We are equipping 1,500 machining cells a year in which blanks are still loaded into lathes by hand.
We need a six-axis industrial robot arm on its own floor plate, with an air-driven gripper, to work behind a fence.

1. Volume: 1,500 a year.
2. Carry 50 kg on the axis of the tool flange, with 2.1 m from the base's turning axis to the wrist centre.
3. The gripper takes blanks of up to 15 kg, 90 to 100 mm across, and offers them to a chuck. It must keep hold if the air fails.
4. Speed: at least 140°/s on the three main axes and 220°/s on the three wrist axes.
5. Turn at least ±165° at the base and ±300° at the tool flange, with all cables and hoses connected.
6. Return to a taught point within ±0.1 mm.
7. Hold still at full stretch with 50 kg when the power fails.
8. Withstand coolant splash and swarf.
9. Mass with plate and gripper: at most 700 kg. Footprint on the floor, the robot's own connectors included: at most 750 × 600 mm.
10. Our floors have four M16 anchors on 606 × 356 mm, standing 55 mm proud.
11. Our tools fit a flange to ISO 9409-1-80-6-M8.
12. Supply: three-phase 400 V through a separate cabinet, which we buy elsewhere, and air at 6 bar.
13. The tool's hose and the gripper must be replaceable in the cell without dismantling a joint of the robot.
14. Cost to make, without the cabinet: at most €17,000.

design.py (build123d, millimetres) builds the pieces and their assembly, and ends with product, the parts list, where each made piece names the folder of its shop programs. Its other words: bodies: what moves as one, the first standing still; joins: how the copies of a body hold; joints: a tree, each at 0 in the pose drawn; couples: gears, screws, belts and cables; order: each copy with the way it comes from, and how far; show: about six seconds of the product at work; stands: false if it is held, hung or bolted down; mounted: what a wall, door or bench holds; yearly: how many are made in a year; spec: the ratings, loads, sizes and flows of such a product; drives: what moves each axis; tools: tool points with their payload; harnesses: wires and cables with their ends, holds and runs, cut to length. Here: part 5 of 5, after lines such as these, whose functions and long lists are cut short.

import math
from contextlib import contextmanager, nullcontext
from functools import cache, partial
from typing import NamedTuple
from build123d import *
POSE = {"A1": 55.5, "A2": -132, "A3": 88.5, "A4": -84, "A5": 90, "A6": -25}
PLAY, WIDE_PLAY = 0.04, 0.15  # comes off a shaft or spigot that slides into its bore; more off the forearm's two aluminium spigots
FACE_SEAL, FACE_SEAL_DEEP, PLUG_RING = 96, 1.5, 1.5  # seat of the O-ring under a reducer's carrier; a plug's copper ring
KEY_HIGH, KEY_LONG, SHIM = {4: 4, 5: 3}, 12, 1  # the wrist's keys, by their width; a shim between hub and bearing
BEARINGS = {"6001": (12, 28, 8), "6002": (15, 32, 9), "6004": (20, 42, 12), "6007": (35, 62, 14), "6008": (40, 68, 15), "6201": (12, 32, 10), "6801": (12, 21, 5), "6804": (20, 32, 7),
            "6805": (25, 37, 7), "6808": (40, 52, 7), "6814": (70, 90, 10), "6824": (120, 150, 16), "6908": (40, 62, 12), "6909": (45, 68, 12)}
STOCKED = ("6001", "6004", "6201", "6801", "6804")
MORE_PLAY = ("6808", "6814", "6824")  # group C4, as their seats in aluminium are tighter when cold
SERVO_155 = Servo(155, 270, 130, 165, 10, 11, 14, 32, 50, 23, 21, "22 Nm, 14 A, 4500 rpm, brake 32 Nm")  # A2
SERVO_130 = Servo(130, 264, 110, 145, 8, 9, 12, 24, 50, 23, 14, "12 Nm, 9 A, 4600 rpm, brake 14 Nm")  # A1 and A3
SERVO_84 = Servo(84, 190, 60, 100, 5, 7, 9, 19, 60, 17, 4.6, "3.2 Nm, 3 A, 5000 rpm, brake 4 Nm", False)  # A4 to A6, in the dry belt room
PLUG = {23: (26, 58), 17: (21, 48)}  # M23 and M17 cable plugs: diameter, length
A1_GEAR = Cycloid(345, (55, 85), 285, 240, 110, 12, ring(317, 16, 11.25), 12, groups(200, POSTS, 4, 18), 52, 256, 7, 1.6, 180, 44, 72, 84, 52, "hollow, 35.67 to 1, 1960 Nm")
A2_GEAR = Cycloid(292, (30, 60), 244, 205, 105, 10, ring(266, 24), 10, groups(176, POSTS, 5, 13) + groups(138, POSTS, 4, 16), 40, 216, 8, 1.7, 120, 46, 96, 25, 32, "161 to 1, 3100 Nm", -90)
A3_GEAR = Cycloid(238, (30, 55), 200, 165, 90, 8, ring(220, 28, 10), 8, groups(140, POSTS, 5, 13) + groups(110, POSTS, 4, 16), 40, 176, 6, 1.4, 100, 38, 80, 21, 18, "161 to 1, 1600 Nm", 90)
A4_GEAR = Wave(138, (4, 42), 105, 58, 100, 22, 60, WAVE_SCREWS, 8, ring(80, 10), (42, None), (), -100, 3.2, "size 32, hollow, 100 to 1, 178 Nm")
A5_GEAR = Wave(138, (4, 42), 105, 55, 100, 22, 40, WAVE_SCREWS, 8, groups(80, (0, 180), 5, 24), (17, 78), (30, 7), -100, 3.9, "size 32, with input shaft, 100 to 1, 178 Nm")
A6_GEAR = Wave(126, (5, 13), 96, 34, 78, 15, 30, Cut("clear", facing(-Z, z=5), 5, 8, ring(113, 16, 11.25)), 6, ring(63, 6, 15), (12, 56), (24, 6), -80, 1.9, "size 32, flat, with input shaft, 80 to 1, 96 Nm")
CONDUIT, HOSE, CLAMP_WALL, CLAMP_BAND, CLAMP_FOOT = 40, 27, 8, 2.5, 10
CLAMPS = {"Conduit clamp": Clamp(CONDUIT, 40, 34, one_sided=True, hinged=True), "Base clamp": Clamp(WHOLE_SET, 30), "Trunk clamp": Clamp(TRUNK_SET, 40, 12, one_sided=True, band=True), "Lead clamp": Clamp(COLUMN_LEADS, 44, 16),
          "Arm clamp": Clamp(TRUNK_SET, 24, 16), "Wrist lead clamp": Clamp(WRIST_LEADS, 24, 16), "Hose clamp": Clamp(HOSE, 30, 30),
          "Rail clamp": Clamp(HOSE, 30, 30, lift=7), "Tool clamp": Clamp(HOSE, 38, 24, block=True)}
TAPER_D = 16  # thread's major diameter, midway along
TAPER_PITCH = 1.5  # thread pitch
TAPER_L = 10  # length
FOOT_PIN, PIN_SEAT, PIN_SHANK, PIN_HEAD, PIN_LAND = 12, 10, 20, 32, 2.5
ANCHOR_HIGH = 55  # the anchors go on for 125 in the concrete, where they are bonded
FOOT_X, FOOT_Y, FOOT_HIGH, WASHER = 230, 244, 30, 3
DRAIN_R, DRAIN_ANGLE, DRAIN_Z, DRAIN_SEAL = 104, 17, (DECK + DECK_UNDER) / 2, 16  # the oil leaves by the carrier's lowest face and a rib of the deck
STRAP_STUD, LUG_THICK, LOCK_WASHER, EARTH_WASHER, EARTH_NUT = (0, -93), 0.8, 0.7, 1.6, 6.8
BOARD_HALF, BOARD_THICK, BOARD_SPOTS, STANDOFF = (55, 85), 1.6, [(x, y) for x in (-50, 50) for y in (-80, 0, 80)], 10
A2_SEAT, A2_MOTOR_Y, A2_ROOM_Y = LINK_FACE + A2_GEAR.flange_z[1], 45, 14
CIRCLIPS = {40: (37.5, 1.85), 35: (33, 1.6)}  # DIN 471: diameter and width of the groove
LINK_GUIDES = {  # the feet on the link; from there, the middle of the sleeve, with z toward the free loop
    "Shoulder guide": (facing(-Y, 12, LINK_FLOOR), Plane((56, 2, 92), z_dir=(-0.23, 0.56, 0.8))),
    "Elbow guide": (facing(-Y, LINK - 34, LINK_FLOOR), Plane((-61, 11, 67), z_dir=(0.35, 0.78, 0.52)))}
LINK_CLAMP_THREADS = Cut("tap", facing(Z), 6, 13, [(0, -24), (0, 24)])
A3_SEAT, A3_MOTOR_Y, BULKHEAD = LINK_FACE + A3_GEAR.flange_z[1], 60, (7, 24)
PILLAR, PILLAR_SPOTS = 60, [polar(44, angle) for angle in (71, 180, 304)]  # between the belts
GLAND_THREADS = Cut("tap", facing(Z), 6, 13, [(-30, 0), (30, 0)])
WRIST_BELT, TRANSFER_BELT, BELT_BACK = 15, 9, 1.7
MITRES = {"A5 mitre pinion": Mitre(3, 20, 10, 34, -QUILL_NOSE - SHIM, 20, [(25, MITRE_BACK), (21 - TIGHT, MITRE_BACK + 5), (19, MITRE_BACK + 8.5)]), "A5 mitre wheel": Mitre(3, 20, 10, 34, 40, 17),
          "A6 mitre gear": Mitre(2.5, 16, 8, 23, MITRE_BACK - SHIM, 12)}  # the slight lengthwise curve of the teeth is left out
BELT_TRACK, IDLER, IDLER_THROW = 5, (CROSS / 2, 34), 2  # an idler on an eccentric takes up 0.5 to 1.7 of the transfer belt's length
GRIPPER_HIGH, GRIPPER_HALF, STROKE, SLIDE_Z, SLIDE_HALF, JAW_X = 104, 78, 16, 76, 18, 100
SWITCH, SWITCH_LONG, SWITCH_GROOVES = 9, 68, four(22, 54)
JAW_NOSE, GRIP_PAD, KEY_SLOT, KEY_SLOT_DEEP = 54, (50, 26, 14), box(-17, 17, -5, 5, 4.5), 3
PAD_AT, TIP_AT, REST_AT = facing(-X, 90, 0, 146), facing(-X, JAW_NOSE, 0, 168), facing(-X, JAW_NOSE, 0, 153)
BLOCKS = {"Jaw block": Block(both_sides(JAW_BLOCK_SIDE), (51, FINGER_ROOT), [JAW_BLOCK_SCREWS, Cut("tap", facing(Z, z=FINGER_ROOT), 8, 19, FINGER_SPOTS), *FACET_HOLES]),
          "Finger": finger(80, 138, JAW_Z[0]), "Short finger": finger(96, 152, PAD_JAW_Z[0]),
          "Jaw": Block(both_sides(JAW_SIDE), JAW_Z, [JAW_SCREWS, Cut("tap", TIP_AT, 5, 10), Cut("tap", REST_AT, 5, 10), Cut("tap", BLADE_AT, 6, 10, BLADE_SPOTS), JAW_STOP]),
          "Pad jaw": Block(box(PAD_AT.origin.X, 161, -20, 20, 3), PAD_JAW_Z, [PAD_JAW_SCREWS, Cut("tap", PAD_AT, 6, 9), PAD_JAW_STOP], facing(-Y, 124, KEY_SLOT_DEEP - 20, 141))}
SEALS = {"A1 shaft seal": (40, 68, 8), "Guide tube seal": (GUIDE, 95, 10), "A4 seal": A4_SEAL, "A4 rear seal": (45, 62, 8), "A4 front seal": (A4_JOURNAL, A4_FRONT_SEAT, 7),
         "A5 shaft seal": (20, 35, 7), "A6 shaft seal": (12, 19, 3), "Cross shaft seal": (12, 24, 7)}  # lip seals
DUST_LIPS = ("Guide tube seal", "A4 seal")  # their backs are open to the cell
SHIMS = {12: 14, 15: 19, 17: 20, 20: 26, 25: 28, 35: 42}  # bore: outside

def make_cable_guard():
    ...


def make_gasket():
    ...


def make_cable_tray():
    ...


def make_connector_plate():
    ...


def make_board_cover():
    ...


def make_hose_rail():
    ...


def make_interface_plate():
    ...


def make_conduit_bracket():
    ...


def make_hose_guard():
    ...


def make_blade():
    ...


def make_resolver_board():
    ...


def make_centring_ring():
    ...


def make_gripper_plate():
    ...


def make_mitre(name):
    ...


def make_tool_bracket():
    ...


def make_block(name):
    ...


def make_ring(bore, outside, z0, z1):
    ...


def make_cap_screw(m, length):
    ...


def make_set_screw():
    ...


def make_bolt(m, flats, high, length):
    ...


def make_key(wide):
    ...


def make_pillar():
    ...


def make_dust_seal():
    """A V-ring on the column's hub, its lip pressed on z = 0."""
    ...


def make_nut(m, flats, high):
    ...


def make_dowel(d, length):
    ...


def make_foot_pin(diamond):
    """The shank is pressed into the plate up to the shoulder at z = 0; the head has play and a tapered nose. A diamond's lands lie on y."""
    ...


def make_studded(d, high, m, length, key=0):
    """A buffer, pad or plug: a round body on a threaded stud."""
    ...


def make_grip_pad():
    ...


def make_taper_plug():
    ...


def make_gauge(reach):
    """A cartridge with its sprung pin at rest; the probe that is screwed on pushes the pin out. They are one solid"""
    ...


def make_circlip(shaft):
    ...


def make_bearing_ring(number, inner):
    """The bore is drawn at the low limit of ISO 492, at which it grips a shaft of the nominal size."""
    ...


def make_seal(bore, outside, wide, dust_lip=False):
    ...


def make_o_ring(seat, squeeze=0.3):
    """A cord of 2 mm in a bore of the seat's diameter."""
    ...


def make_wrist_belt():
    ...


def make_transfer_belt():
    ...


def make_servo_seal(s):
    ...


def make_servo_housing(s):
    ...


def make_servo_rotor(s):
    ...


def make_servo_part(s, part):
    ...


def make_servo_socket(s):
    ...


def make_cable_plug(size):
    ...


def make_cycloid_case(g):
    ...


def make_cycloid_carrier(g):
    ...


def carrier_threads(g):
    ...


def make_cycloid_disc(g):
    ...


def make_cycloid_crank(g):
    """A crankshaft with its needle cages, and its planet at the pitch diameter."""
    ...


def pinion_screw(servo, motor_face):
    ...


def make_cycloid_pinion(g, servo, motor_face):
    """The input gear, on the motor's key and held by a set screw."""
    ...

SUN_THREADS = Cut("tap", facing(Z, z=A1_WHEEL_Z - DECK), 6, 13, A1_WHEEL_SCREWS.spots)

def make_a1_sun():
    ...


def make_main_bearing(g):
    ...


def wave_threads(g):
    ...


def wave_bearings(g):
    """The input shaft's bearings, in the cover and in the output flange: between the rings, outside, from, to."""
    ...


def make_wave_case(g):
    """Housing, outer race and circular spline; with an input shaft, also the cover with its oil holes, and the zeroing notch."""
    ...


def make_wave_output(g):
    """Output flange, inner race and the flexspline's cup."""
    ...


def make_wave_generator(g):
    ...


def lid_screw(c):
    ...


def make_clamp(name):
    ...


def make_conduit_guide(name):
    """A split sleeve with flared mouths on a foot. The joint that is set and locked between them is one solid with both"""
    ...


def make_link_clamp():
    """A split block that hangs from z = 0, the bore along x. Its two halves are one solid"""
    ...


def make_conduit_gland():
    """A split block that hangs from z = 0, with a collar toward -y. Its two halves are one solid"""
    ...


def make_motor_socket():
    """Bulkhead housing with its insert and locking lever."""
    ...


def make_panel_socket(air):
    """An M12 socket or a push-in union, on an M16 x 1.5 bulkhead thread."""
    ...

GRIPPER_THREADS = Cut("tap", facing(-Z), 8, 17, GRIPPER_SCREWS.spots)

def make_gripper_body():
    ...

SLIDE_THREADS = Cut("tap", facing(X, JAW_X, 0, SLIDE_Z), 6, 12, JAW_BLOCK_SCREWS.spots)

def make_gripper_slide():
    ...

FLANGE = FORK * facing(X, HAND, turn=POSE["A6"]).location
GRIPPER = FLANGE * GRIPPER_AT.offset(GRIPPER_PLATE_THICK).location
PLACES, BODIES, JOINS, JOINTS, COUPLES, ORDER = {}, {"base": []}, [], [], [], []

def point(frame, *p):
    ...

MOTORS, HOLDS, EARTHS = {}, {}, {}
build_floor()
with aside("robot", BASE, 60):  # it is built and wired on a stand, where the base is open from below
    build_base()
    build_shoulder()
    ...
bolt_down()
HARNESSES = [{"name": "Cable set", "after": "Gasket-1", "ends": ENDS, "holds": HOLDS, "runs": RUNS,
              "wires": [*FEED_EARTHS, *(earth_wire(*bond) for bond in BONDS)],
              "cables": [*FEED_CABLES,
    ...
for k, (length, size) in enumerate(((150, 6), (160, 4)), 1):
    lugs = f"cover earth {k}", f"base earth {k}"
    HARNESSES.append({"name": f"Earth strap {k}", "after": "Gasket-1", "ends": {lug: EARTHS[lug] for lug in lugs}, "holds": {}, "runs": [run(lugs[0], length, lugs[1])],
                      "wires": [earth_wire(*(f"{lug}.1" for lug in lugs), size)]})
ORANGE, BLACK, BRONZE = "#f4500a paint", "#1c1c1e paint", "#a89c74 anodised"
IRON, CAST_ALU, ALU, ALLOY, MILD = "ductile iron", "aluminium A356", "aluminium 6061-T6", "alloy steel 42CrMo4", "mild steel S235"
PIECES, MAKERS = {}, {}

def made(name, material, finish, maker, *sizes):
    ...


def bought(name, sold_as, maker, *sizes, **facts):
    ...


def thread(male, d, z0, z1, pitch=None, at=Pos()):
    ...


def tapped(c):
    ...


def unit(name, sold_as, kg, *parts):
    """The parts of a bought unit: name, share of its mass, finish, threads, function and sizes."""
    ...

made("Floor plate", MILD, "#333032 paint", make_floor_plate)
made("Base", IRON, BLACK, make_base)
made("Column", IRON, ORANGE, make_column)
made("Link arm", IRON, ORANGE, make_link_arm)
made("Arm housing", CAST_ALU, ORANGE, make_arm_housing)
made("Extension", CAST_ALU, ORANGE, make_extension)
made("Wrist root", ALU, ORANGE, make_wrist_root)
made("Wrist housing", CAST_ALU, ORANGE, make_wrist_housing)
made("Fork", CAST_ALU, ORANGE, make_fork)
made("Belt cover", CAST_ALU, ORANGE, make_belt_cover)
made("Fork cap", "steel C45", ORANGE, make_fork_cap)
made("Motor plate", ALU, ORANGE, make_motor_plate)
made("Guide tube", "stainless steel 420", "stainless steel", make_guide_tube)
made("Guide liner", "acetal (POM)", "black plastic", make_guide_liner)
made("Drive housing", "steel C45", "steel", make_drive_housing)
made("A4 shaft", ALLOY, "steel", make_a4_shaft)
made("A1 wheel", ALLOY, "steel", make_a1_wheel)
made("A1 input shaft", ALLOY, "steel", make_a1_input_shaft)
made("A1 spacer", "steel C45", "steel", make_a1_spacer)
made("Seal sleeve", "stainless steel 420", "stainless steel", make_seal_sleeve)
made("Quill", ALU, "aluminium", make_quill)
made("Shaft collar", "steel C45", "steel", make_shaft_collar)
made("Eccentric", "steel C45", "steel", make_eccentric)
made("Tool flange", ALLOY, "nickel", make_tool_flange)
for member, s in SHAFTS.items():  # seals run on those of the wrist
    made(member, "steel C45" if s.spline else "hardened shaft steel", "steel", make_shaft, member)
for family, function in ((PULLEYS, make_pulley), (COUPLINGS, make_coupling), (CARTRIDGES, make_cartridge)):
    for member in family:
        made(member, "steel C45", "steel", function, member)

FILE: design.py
made("Gasket", "rubber NBR", "black rubber", make_gasket)
made("Cable tray", "stainless steel 304", "stainless steel", make_cable_tray)
made("Connector plate", MILD, BLACK, make_connector_plate)
made("Board cover", MILD, BLACK, make_board_cover)
made("Resolver board", "FR4", "green plastic", make_resolver_board)
made("Cable guard", "PA6", "black plastic", make_cable_guard)
made("Hose rail", "stainless steel 304", "stainless steel", make_hose_rail)
made("Conduit bracket", MILD, "zinc steel", make_conduit_bracket)
made("Interface plate", MILD, "zinc steel", make_interface_plate)
made("Centring ring", "stainless steel 303", "stainless steel", make_centring_ring)
made("Tool bracket", ALU, "aluminium", make_tool_bracket)
made("Gripper plate", ALU, "aluminium", make_gripper_plate)
made("Hose guard", "PC", "clear", make_hose_guard)
made("Blade", MILD, "blackened steel", make_blade)
for member in BLOCKS:
    made(member, ALU, BRONZE, make_block, member)

for s in (SERVO_155, SERVO_130, SERVO_84):
    unit(f"Servo {s.square}", f"AC servo motor, frame {s.square}, 400 V, {s.rating} at 24 V, with resolver and Pt1000, shaft {s.shaft} x {s.reach}{', oil-tight flange with FKM shaft seal' * s.sealed}", s.kg,
         ("housing", 0.2, BLACK, None, make_servo_housing, s), ("rotor", 0.24, "steel", None, make_servo_rotor, s), ("stator", 0.414, "copper", None, make_servo_part, s, "stator"),
         ("brake", 0.1, "blackened steel", None, make_servo_part, s, "brake"), ("resolver", 0.008, "brass", None, make_servo_part, s, "resolver"), ("bearing", 0.009, "steel", None, make_servo_part, s, "bearing"),
         ("socket", 0.01, "nickel", [thread(True, s.plug, 0, 8, 1)], make_servo_socket, s), *[("O-ring", 0.0002, "black rubber", None, make_o_ring, s.pilot), ("shaft seal", 0.0006, "black rubber", None, make_servo_seal, s)] * s.sealed)
for axis, g, sun in (("A1", A1_GEAR, ("sun", 0.04, "steel", tapped(SUN_THREADS), make_a1_sun)), ("A2", A2_GEAR, ("pinion", 0.02, "steel", tapped(pinion_screw(SERVO_155, A2_MOTOR_Y)), make_cycloid_pinion, A2_GEAR, SERVO_155, A2_MOTOR_Y)),
                     ("A3", A3_GEAR, ("pinion", 0.025, "steel", tapped(pinion_screw(SERVO_130, A3_MOTOR_Y)), make_cycloid_pinion, A3_GEAR, SERVO_130, A3_MOTOR_Y))):
    unit(f"{axis} reducer", f"two-stage cycloidal reducer, flange {g.flange}, {g.rating}", g.kg, sun,
         ("case", 0.28, "blackened steel" if g is A1_GEAR else ORANGE, None, make_cycloid_case, g), ("carrier", 0.39, "steel", tapped(carrier_threads(g)), make_cycloid_carrier, g),
         ("crank", 0.03, "steel", None, make_cycloid_crank, g), ("disc", 0.08, "blackened steel", None, make_cycloid_disc, g), ("main bearing", 0.025, "chrome", None, make_main_bearing, g),
         ("seal", 0.003, "black rubber", None, make_seal, g.carrier - PLAY, g.pin_circle + g.pin + 2, 10), ("O-ring", 0.0001, "black rubber", None, make_o_ring, g.body))
for axis, g in (("A4", A4_GEAR), ("A5", A5_GEAR), ("A6", A6_GEAR)):
    unit(f"{axis} unit", f"strain wave reducer with crossed roller bearing, {g.rating}", g.kg,
         ("circular spline", 0.6, "blackened steel" if g is A4_GEAR else ORANGE, None, make_wave_case, g), ("flexspline", 0.3, "blackened steel", tapped(wave_threads(g)), make_wave_output, g),
         ("wave generator", 0.1, "steel", None, make_wave_generator, g), ("O-ring", 0.0005, "black rubber", None, make_o_ring, g.spigot),
         *((part, 0.004, "chrome", None, make_ring, *sizes) for part, sizes in wave_bearings(g).items()))
unit("Gripper", f"parallel gripper with air cylinder, closing spring, rack and pinion, 6 bar, 1200 N, {STROKE} mm a jaw, with two position switches for 24 V", 4.2,
     ("body", 0.754, BRONZE, tapped(GRIPPER_THREADS), make_gripper_body), ("slide", 0.12, "steel", tapped(SLIDE_THREADS), make_gripper_slide), ("switch", 0.003, BLACK, None, make_ring, 0, SWITCH, 0, SWITCH_LONG))

for number, (d, outside, wide) in BEARINGS.items():
    for side in ("inner", "outer"):
        stocked = number in STOCKED
        bought(f"Bearing {number} {side} ring", f"BEARING {number}" if stocked else f"ball bearing {number}-2RS{' C4' * (number in MORE_PLAY)}, {d} x {outside} x {wide}", make_bearing_ring, number, side == "inner", **({} if stocked else {"material": "bearing steel", "finish": "steel"}))
for member, size in SEALS.items():
    bought(member, "rotary shaft seal {} x {} x {}, type {}, fkm".format(*size, "AS" if member in DUST_LIPS else "A"), make_seal, *size, member in DUST_LIPS, material="rubber FKM", finish="black rubber")
for member, c in CLAMPS.items():
    sold_as, material, finish = ("rubber-lined band clamp on a foot", MILD, "zinc steel") if c.band else ("split cable clamp", "PA6", "black plastic")
    bought(member, f"{sold_as}, bore {c.bore}", make_clamp, member, material=material, finish=finish, **({"threads": tapped(lid_screw(c))} if c.hinged else {}))
for size in PLUG:
    bought(f"M{size} plug", f"M{size} cable plug, keyed, 630 V", make_cable_plug, size, material="zinc", finish="nickel", grams=5 * size, threads=[thread(False, size, 0, 9, 1)])
for member in PLACES:  # grade 10.9, tightened by torque with thread locker
    if "crew M" in member:
        kind, size = member.split(" M")
        bought(member, f"ISO4762 M{size}", make_cap_screw, *map(int, size.split("x")), finish={"Painted screw": ORANGE, "Black screw": "blackened steel", "Screw": "zinc steel"}[kind])
    elif "Zeroing gauge" in member:
        reach = int(member.split()[-1])
        bought(member, f"mastering gauge cartridge M8, pin {reach} long", make_gauge, reach, material="steel", finish=ORANGE, threads=[thread(True, 8, 0, -7)])
for member, g in MITRES.items():
    bought(member, f"ground Zerol mitre gear, module {g.module}, {g.teeth} teeth, case-hardened to 60 HRC, quality 6, finished bore {g.shaft} P6 with keyway", make_mitre, member, material="case-hardening steel 16MnCr5", finish="steel")
for wide, high in KEY_HIGH.items():
    bought(f"Key {wide}", f"parallel key DIN6885 A {wide} x {high} x {KEY_LONG}, steel C45", make_key, wide, material="steel C45", finish="steel")
for d, outside in SHIMS.items():
    bought(f"Shim {d}", f"precision shim ring {d} x {outside} x {SHIM}, in steps of 0.05", make_ring, d + 0.1, outside, 0, SHIM, material="spring steel", finish="steel")
for member, wide, teeth, grade, function in (("Wrist belt", WRIST_BELT, 52, "", make_wrist_belt), ("Transfer belt", TRANSFER_BELT, 70, ", high-torque grade", make_transfer_belt)):
    bought(member, f"timing belt round-tooth 5 mm, {wide} wide, endless, {5 * teeth} long{grade}", function, material="rubber CR", finish="black rubber")
bought("Spacer", f"bearing spacer 12 x 16 x {BELT_TRACK}", make_ring, 12.1, 16, 0, BELT_TRACK, material="steel C45", finish="steel")
bought("Pillar", f"male-female hexagon standoff M6 x {PILLAR} + 12, 10 across flats, steel", make_pillar, material="free-cutting steel 11SMnPb30", finish="zinc steel",
       threads=[thread(True, 6, 0, -12), thread(False, 6, PILLAR, PILLAR - 14)])
bought("Motor washer", "ISO7089 M5", make_ring, 5.3, 10, 0, 1)
bought("Dust seal", "V-ring VL-350", make_dust_seal, material="rubber NBR", finish="black rubber")
bought("Drain O-ring", f"ORING {DRAIN_SEAL - 4}x2", make_o_ring, DRAIN_SEAL, 0)
bought("Set screw", "ISO4026 M4x5", make_set_screw)
bought("Anchor", f"ROD M16x{ANCHOR_HIGH}", make_ring, 0, 16, -ANCHOR_HIGH, 0)
bought("Anchor washer", "ISO7089 M16", make_ring, 17, 30, 0, WASHER)
bought("Anchor nut", "ISO4032 M16", make_nut, 16, 24, 14.8)
bought("Foot bolt", "ISO4017 M20x55", make_bolt, 20, 30, 12.5, 55)
bought("Foot washer", "ISO7089 M20", make_ring, 21, 37, 0, WASHER)
for member, form in (("Foot pin", "round"), ("Diamond pin", "diamond")):
    bought(member, f"{form} locating pin, hardened and ground, shank {PIN_SEAT} r6 x {PIN_SHANK}, head {FOOT_PIN - PLAY} x {PIN_HEAD}", make_foot_pin, form == "diamond", material="bearing steel 100Cr6", finish="steel")
bought("Tool pin", "ISO2338 8x20", make_dowel, 8, 20)
bought("Standoff", f"STANDOFF M3x{STANDOFF}", make_ring, 3, 4.2, 0, STANDOFF)
bought("Earth stud", "ISO4017 M8x30", make_bolt, 8, 13, 5.3, 30)
bought("Earth washer", f"toothed contact washer for M8, 8.4 x 16 x {EARTH_WASHER}", make_ring, 8.4, 16, 0, EARTH_WASHER, material="spring steel", finish="zinc steel")  # drawn flat
bought("Earth nut", "ISO4032 M8", make_nut, 8, 13, EARTH_NUT)
bought("Strap stud", "ISO4017 M6x12", make_bolt, 6, 10, 4, 12)
bought("Strap nut", "ISO4032 M6", make_nut, 6, 10, 5.2)
bought("Lock washer", "serrated lock washer DIN 6798 A, 6.4 x 11 x 0.7", make_ring, 6.4, 11, 0, LOCK_WASHER, material="spring steel", finish="zinc steel")  # drawn flat
for member, d in (("Circlip", 40), ("Drive circlip", 35)):
    bought(member, f"external circlip DIN 471 {d} x {CIRCLIPS[d][1] - 0.1:g}", make_circlip, d, material="spring steel", finish="blackened steel", flexible=True)
bought("Oil plug", "screw plug DIN908 M12x1.5, steel, hexagon socket 6", make_studded, 17, 3, 12, 12, 6, material=MILD, finish="zinc steel", threads=[thread(True, 12, 0, -12, 1.5)])
bought("Taper plug", "taper screw plug DIN906 M16x1.5, steel, hexagon socket 8", make_taper_plug, material=MILD, finish="zinc steel", grams=12.3, threads=[{**thread(True, TAPER_D, 0, -TAPER_L, TAPER_PITCH), "taper": "1:16"}])
bought("Sealing ring", "flat sealing ring DIN 7603 12 x 16 x 1.5, copper, for M12", make_ring, 12.2, 16, 0, PLUG_RING, material="copper", finish="copper")
bought("Carrier O-ring", f"ORING {FACE_SEAL - 4}x2", make_o_ring, FACE_SEAL, 0)
bought("Buffer", "polyurethane stop buffer 30 x 40, stud M8", make_studded, 30, 40, 8, 12, material="TPU", finish="#e8561c plastic", grams=55, threads=[thread(True, 8, 0, -12)])
bought("Flat buffer", "rubber stop buffer 22 x 8, stud M6", make_studded, 22, 8, 6, 10, material="rubber NBR", finish="black rubber", grams=12, threads=[thread(True, 6, 0, -10)])
bought("Grip pad", "urethane gripper pad, oblong, {} x {} x {}, stud M6".format(*GRIP_PAD), make_grip_pad, material="TPU", finish="#c8401e plastic", grams=30, threads=[thread(True, 6, 0, -8)])
bought("Rest pad", "urethane gripper pad 16 x 8, stud M5", make_studded, 16, 8, 5, 8, material="TPU", finish="#c8401e plastic", grams=5, threads=[thread(True, 5, 0, -8)])
bought("Grip tip", "hardened gripper tip 8 x 16, stud M5", make_studded, 8, 16, 5, 8, 4, material="tool steel O1", finish="blackened steel", grams=7, threads=[thread(True, 5, 0, -8)])
bought("Link clamp", f"split conduit clamp block {CONDUIT}, with two M6 inserts", make_link_clamp, material="PA6", finish="black plastic", threads=tapped(LINK_CLAMP_THREADS))
for member in LINK_GUIDES:
    bought(member, f"split sliding sleeve for conduit {CONDUIT}, on an adjustable foot {LINK_GUIDES[member][1].origin.Z:g} high", make_conduit_guide, member, material="PA6", finish="black plastic")
bought("Conduit gland", f"split conduit gland block {CONDUIT}, with two M6 inserts", make_conduit_gland, material="PA6", finish="black plastic", threads=tapped(GLAND_THREADS))
bought("Motor socket", "heavy-duty connector 24B, bulkhead housing with modules: 12 contacts of 40 A and 20 of 16 A at 500 V, 12 of 10 A for the brakes; frame with leading earth contact PE, and earth bar with terminals PE1 to PE6 and screen clamps", make_motor_socket, material="aluminium", finish="grey paint", grams=430)
bought("M12 socket", "screened M12 bulkhead socket, 8 pins, 30 V, 2 A", make_panel_socket, False, material="brass", finish="nickel", grams=21, threads=[thread(True, 16, 0, -15, 1.5)])
bought("Air union", "push-in bulkhead union for 6 mm tube, 10 bar", make_panel_socket, True, material="brass", finish="nickel", grams=28, threads=[thread(True, 16, 0, -15, 1.5)])
bought("Panel nut", "panel nut M16 x 1.5", make_nut, 16, 19, 3, material="brass", finish="nickel", threads=[thread(False, 16, 0, 3, 1.5)])


def placed(name):
    piece = MAKERS[name]()
    return [at * piece for at in PLACES[name]]


if __name__ == "__main__":
    assembly = Compound(children=[
        *placed("Floor plate"),  # Floor plate
        *placed("Anchor"),  # Anchor
        *placed("Anchor washer"),  # Anchor washer
        *placed("Anchor nut"),  # Anchor nut
        *placed("Foot pin"),  # Foot pin
        *placed("Diamond pin"),  # Diamond pin
        *placed("Base"),  # Base
        *placed("Guide liner"),  # Guide liner
        *placed("Guide tube"),  # Guide tube
        *placed("Carrier O-ring"),  # Carrier O-ring
        *placed("Drain O-ring"),  # Drain O-ring
        *placed("Taper plug"),  # Taper plug
        *placed("Screw M4x6"),  # Screw M4x6
        *placed("Screw M6x8"),  # Screw M6x8
        *placed("Column"),  # Column
        *placed("Guide tube seal"),  # Guide tube seal
        *placed("Dust seal"),  # Dust seal
        *placed("A1 reducer case"),  # A1 reducer case
        *placed("A1 reducer carrier"),  # A1 reducer carrier
        *placed("A1 reducer crank"),  # A1 reducer crank
        *placed("A1 reducer disc"),  # A1 reducer disc
        *placed("A1 reducer main bearing"),  # A1 reducer main bearing
        *placed("A1 reducer seal"),  # A1 reducer seal
        *placed("A1 reducer O-ring"),  # A1 reducer O-ring
        *placed("A1 reducer sun"),  # A1 reducer sun
        *placed("A1 wheel"),  # A1 wheel
        *placed("Screw M6x20"),  # Screw M6x20
        *placed("Screw M12x50"),  # Screw M12x50
        *placed("Screw M12x45"),  # Screw M12x45
        *placed("Base clamp"),  # Base clamp
        *placed("Lock washer"),  # Lock washer
        *placed("Screw M6x10"),  # Screw M6x10
        *placed("Zeroing gauge 43"),  # Zeroing gauge 43
        *placed("A1 input shaft"),  # A1 input shaft
        *placed("Bearing 6908 inner ring"),  # Bearing 6908 inner ring

        *placed("Bearing 6908 outer ring"),  # Bearing 6908 outer ring
        *placed("A1 spacer"),  # A1 spacer
        *placed("Bearing 6008 inner ring"),  # Bearing 6008 inner ring
        *placed("Bearing 6008 outer ring"),  # Bearing 6008 outer ring
        *placed("Circlip"),  # Circlip
        *placed("A1 shaft seal"),  # A1 shaft seal
        *placed("Servo 130 housing"),  # Servo 130 housing
        *placed("Servo 130 rotor"),  # Servo 130 rotor
        *placed("Servo 130 socket"),  # Servo 130 socket
        *placed("Servo 130 stator"),  # Servo 130 stator
        *placed("Servo 130 brake"),  # Servo 130 brake
        *placed("Servo 130 resolver"),  # Servo 130 resolver
        *placed("Servo 130 bearing"),  # Servo 130 bearing
        *placed("Servo 130 O-ring"),  # Servo 130 O-ring
        *placed("Servo 130 shaft seal"),  # Servo 130 shaft seal
        *placed("M23 plug"),  # M23 plug
        *placed("Screw M8x25"),  # Screw M8x25
        *placed("A2 reducer case"),  # A2 reducer case
        *placed("A2 reducer carrier"),  # A2 reducer carrier
        *placed("A2 reducer crank"),  # A2 reducer crank
        *placed("A2 reducer disc"),  # A2 reducer disc
        *placed("A2 reducer main bearing"),  # A2 reducer main bearing
        *placed("A2 reducer seal"),  # A2 reducer seal
        *placed("A2 reducer O-ring"),  # A2 reducer O-ring
        *placed("Painted screw M10x50"),  # Painted screw M10x50
        *placed("Sealing ring"),  # Sealing ring
        *placed("Oil plug"),  # Oil plug
        *placed("Servo 155 housing"),  # Servo 155 housing
        *placed("Servo 155 rotor"),  # Servo 155 rotor
        *placed("Servo 155 socket"),  # Servo 155 socket
        *placed("Servo 155 stator"),  # Servo 155 stator
        *placed("Servo 155 brake"),  # Servo 155 brake
        *placed("Servo 155 resolver"),  # Servo 155 resolver
        *placed("Servo 155 bearing"),  # Servo 155 bearing
        *placed("Servo 155 O-ring"),  # Servo 155 O-ring
        *placed("Servo 155 shaft seal"),  # Servo 155 shaft seal
        *placed("A2 reducer pinion"),  # A2 reducer pinion
        *placed("Set screw"),  # Set screw
        *placed("Screw M10x30"),  # Screw M10x30
        *placed("Buffer"),  # Buffer
        *placed("Trunk clamp"),  # Trunk clamp
        *placed("Conduit clamp"),  # Conduit clamp
        *placed("Screw M5x35"),  # Screw M5x35
        *placed("Lead clamp"),  # Lead clamp
        *placed("Link arm"),  # Link arm
        *placed("Painted screw M10x35"),  # Painted screw M10x35
        *placed("Arm housing"),  # Arm housing
        *placed("A3 reducer case"),  # A3 reducer case
        *placed("A3 reducer carrier"),  # A3 reducer carrier
        *placed("A3 reducer crank"),  # A3 reducer crank
        *placed("A3 reducer disc"),  # A3 reducer disc
        *placed("A3 reducer main bearing"),  # A3 reducer main bearing
        *placed("A3 reducer seal"),  # A3 reducer seal
        *placed("A3 reducer O-ring"),  # A3 reducer O-ring
        *placed("Painted screw M8x40"),  # Painted screw M8x40
        *placed("Flat buffer"),  # Flat buffer
        *placed("Painted screw M8x30"),  # Painted screw M8x30
        *placed("A3 reducer pinion"),  # A3 reducer pinion
        *placed("Link clamp"),  # Link clamp
        *placed("Screw M6x30"),  # Screw M6x30
        *placed("Shoulder guide"),  # Shoulder guide
        *placed("Screw M6x16"),  # Screw M6x16
        *placed("Elbow guide"),  # Elbow guide
        *placed("Zeroing gauge 39"),  # Zeroing gauge 39
        *placed("Zeroing gauge 48"),  # Zeroing gauge 48
        *placed("Extension"),  # Extension
        *placed("A4 rear seal"),  # A4 rear seal
        *placed("A4 unit circular spline"),  # A4 unit circular spline
        *placed("A4 unit flexspline"),  # A4 unit flexspline
        *placed("A4 unit wave generator"),  # A4 unit wave generator
        *placed("A4 unit O-ring"),  # A4 unit O-ring
        *placed("A4 shaft"),  # A4 shaft
        *placed("Key 5"),  # Key 5
        *placed("Bearing 6909 inner ring"),  # Bearing 6909 inner ring
        *placed("Bearing 6909 outer ring"),  # Bearing 6909 outer ring
        *placed("Screw M5x40"),  # Screw M5x40
        *placed("Bearing 6824 inner ring"),  # Bearing 6824 inner ring
        *placed("Bearing 6824 outer ring"),  # Bearing 6824 outer ring
        *placed("A4 seal"),  # A4 seal
        *placed("Wrist root"),  # Wrist root
        *placed("Seal sleeve"),  # Seal sleeve
        *placed("Bearing 6808 inner ring"),  # Bearing 6808 inner ring
        *placed("Bearing 6808 outer ring"),  # Bearing 6808 outer ring
        *placed("Screw M8x30"),  # Screw M8x30
        *placed("A4 front seal"),  # A4 front seal
        *placed("Wrist housing"),  # Wrist housing
        *placed("Quill"),  # Quill
        *placed("A5 shaft seal"),  # A5 shaft seal
        *placed("A5 shaft"),  # A5 shaft
        *placed("Bearing 6004 inner ring"),  # Bearing 6004 inner ring
        *placed("Bearing 6004 outer ring"),  # Bearing 6004 outer ring
        *placed("Shaft collar"),  # Shaft collar
        *placed("Shim 20"),  # Shim 20
        *placed("A5 mitre pinion"),  # A5 mitre pinion
        *placed("Bearing 6804 inner ring"),  # Bearing 6804 inner ring
        *placed("Bearing 6804 outer ring"),  # Bearing 6804 outer ring
        *placed("A5 coupling"),  # A5 coupling
        *placed("A6 shaft seal"),  # A6 shaft seal
        *placed("A6 shaft"),  # A6 shaft
        *placed("Bearing 6801 inner ring"),  # Bearing 6801 inner ring
        *placed("Bearing 6801 outer ring"),  # Bearing 6801 outer ring
        *placed("Shim 12"),  # Shim 12
        *placed("Key 4"),  # Key 4
        *placed("A6 coupling"),  # A6 coupling
        *placed("A6 mitre gear"),  # A6 mitre gear
        *placed("Screw M5x16"),  # Screw M5x16
        *placed("A5 unit circular spline"),  # A5 unit circular spline
        *placed("A5 unit flexspline"),  # A5 unit flexspline
        *placed("A5 unit wave generator"),  # A5 unit wave generator
        *placed("A5 unit O-ring"),  # A5 unit O-ring
        *placed("A5 unit input bearing"),  # A5 unit input bearing
        *placed("A5 unit pilot bearing"),  # A5 unit pilot bearing
        *placed("Shim 17"),  # Shim 17
        *placed("A5 mitre wheel"),  # A5 mitre wheel
        *placed("Fork"),  # Fork
        *placed("Fork cap"),  # Fork cap
        *placed("Painted screw M8x50"),  # Painted screw M8x50
        *placed("Trunnion"),  # Trunnion
        *placed("Cross shaft seal"),  # Cross shaft seal
        *placed("Cross shaft"),  # Cross shaft
        *placed("Bearing 6001 inner ring"),  # Bearing 6001 inner ring
        *placed("Bearing 6001 outer ring"),  # Bearing 6001 outer ring
        *placed("Bearing 6814 inner ring"),  # Bearing 6814 inner ring
        *placed("Bearing 6814 outer ring"),  # Bearing 6814 outer ring
        *placed("Cross shaft housing"),  # Cross shaft housing
        *placed("A6 unit circular spline"),  # A6 unit circular spline
        *placed("A6 unit flexspline"),  # A6 unit flexspline
        *placed("A6 unit wave generator"),  # A6 unit wave generator
        *placed("A6 unit O-ring"),  # A6 unit O-ring
        *placed("A6 unit input bearing"),  # A6 unit input bearing
        *placed("A6 unit pilot bearing"),  # A6 unit pilot bearing
        *placed("Painted screw M5x20"),  # Painted screw M5x20
        *placed("Spacer"),  # Spacer
        *placed("A6 pulley"),  # A6 pulley
        *placed("Transfer belt"),  # Transfer belt
        *placed("Eccentric"),  # Eccentric
        *placed("Bearing 6201 inner ring"),  # Bearing 6201 inner ring
        *placed("Bearing 6201 outer ring"),  # Bearing 6201 outer ring
        *placed("Screw M5x25"),  # Screw M5x25
        *placed("Belt cover"),  # Belt cover
        *placed("Painted screw M5x16"),  # Painted screw M5x16
        *placed("Tool flange"),  # Tool flange
        *placed("Screw M6x14"),  # Screw M6x14
        *placed("Painted screw M6x25"),  # Painted screw M6x25
        *placed("Zeroing gauge 27"),  # Zeroing gauge 27
        *placed("Drive housing"),  # Drive housing
        *placed("A4 drive shaft"),  # A4 drive shaft
        *placed("Bearing 6007 inner ring"),  # Bearing 6007 inner ring
        *placed("Bearing 6007 outer ring"),  # Bearing 6007 outer ring
        *placed("Drive circlip"),  # Drive circlip
        *placed("Shim 35"),  # Shim 35
        *placed("A4 pulley"),  # A4 pulley
        *placed("A5 drive shaft"),  # A5 drive shaft
        *placed("Bearing 6805 inner ring"),  # Bearing 6805 inner ring
        *placed("Bearing 6805 outer ring"),  # Bearing 6805 outer ring
        *placed("Shim 25"),  # Shim 25
        *placed("A5 pulley"),  # A5 pulley
        *placed("A6 drive shaft"),  # A6 drive shaft
        *placed("Bearing 6002 inner ring"),  # Bearing 6002 inner ring
        *placed("Bearing 6002 outer ring"),  # Bearing 6002 outer ring
        *placed("Shim 15"),  # Shim 15
        *placed("A6 drive pulley"),  # A6 drive pulley
        *placed("Wrist belt"),  # Wrist belt
        *placed("Motor plate"),  # Motor plate
        *placed("Pillar"),  # Pillar
        *placed("Servo 84 housing"),  # Servo 84 housing
        *placed("Servo 84 rotor"),  # Servo 84 rotor
        *placed("Servo 84 socket"),  # Servo 84 socket
        *placed("Servo 84 stator"),  # Servo 84 stator
        *placed("Servo 84 brake"),  # Servo 84 brake
        *placed("Servo 84 resolver"),  # Servo 84 resolver
        *placed("Servo 84 bearing"),  # Servo 84 bearing
        *placed("M17 plug"),  # M17 plug
        *placed("A4 motor pulley"),  # A4 motor pulley
        *placed("Motor washer"),  # Motor washer
        *placed("Screw M5x20"),  # Screw M5x20
        *placed("A6 motor pulley"),  # A6 motor pulley
        *placed("A5 motor pulley"),  # A5 motor pulley
        *placed("Screw M8x20"),  # Screw M8x20
        *placed("Centring ring"),  # Centring ring
        *placed("Tool pin"),  # Tool pin
        *placed("Tool bracket"),  # Tool bracket
        *placed("Gripper plate"),  # Gripper plate
        *placed("Gripper body"),  # Gripper body
        *placed("Gripper slide"),  # Gripper slide
        *placed("Gripper switch"),  # Gripper switch
        *placed("Jaw block"),  # Jaw block
        *placed("Black screw M6x50"),  # Black screw M6x50
        *placed("Finger"),  # Finger
        *placed("Jaw"),  # Jaw
        *placed("Black screw M8x80"),  # Black screw M8x80
        *placed("Short finger"),  # Short finger
        *placed("Pad jaw"),  # Pad jaw
        *placed("Black screw M8x55"),  # Black screw M8x55
        *placed("Grip tip"),  # Grip tip
        *placed("Rest pad"),  # Rest pad
        *placed("Grip pad"),  # Grip pad
        *placed("Black screw M12x12"),  # Black screw M12x12
        *placed("Black screw M6x8"),  # Black screw M6x8
        *placed("Blade"),  # Blade
        *placed("Screw M6x12"),  # Screw M6x12
        *placed("Tool clamp"),  # Tool clamp
        *placed("Hose guard"),  # Hose guard
        *placed("Hose rail"),  # Hose rail
        *placed("Rail clamp"),  # Rail clamp
        *placed("Interface plate"),  # Interface plate
        *placed("M12 socket"),  # M12 socket
        *placed("Panel nut"),  # Panel nut
        *placed("Air union"),  # Air union
        *placed("Hose clamp"),  # Hose clamp
        *placed("Arm clamp"),  # Arm clamp
        *placed("Wrist lead clamp"),  # Wrist lead clamp
        *placed("Screw M6x25"),  # Screw M6x25
        *placed("Conduit bracket"),  # Conduit bracket
        *placed("Conduit gland"),  # Conduit gland
        *placed("Cable guard"),  # Cable guard
        *placed("Gasket"),  # Gasket
        *placed("Connector plate"),  # Connector plate
        *placed("Motor socket"),  # Motor socket
        *placed("Screw M4x10"),  # Screw M4x10
        *placed("Earth washer"),  # Earth washer
        *placed("Earth stud"),  # Earth stud
        *placed("Earth nut"),  # Earth nut
        *placed("Board cover"),  # Board cover
        *placed("Strap stud"),  # Strap stud
        *placed("Strap nut"),  # Strap nut
        *placed("Standoff"),  # Standoff
        *placed("Resolver board"),  # Resolver board
        *placed("Screw M3x6"),  # Screw M3x6
        *placed("Cable tray"),  # Cable tray
        *placed("Foot washer"),  # Foot washer
        *placed("Foot bolt"),  # Foot bolt
    ])

# Torques are the motors' through their gearing, or the reducers' where these bear less: rated, peak, speed.
RATINGS = {"A1": (1550, 4000, 175), "A2": (3000, 7000, 165), "A3": (1600, 3500, 170), "A4": (178, 433, 250), "A5": (178, 433, 250), "A6": (96, 233, 360)}
GRIPPER_KG = 15  # The gripper holds its work 358 off the flange's axis, where this and its own weight take 76 of A6's 96 Nm.
COUPLED = {"A5": {"with": "A4"}, "A6": {"with": "A5"}}  # the A6 motor turns with A4 as well
product = {
    "name": "Six-axis industrial robot arm with gripper",
    "yearly": 1500,
    "pieces": PIECES,
    "bodies": BODIES,
    "joins": JOINS,
    "joints": JOINTS,
    "couples": COUPLES,
    "drives": [{"joint": axis, "by": MOTORS[axis]["by"], "rated": rated, "peak": peak, "speed": speed, "brake": True, **COUPLED.get(axis, {})} for axis, (rated, peak, speed) in RATINGS.items()]
    + [{"joint": "front jaw", "by": ["Gripper body-1", "Gripper slide-1"], "rated": 1200, "peak": 1200, "speed": 80}],
    "tools": [{"on": "Tool flange-1", "at": point(FLANGE), "payload_kg": 50}],  # for a load on the flange's axis; the gripper's own rating is GRIPPER_KG
    "harnesses": HARNESSES,
    "order": ORDER,
    "show": [{"move": {"A1": -75, "A2": 62, "A3": 14, "A4": 84, "A5": -122, "A6": -65}, "seconds": 1.6}, {"move": {"front jaw": STROKE}, "seconds": 0.4},
             {"move": {"A1": -20, "A2": 32, "A3": 4, "A5": -82}, "seconds": 0.9}, {"move": {"A1": 115, "A2": 52, "A3": -8, "A4": 174, "A5": -20, "A6": 115}, "seconds": 1.6},
             {"move": {"front jaw": 0}, "seconds": 0.4}, {"move": {axis: 0 for axis in POSE}, "seconds": 1.5}],
    "stands": False,
    "mounted": ["Floor plate-1", *(f"Anchor-{k}" for k in range(1, 5))],
    "spec": {"grams": 535000 + 61000 + 11000, "volts": 400,
             "loads": [{"on": "Gripper body-1", "newtons": round(9.81 * GRIPPER_KG), "way": [0, 0, -1], "at": point(GRIPPER, 0, 0, PAD_AT.origin.Z)}]},
}
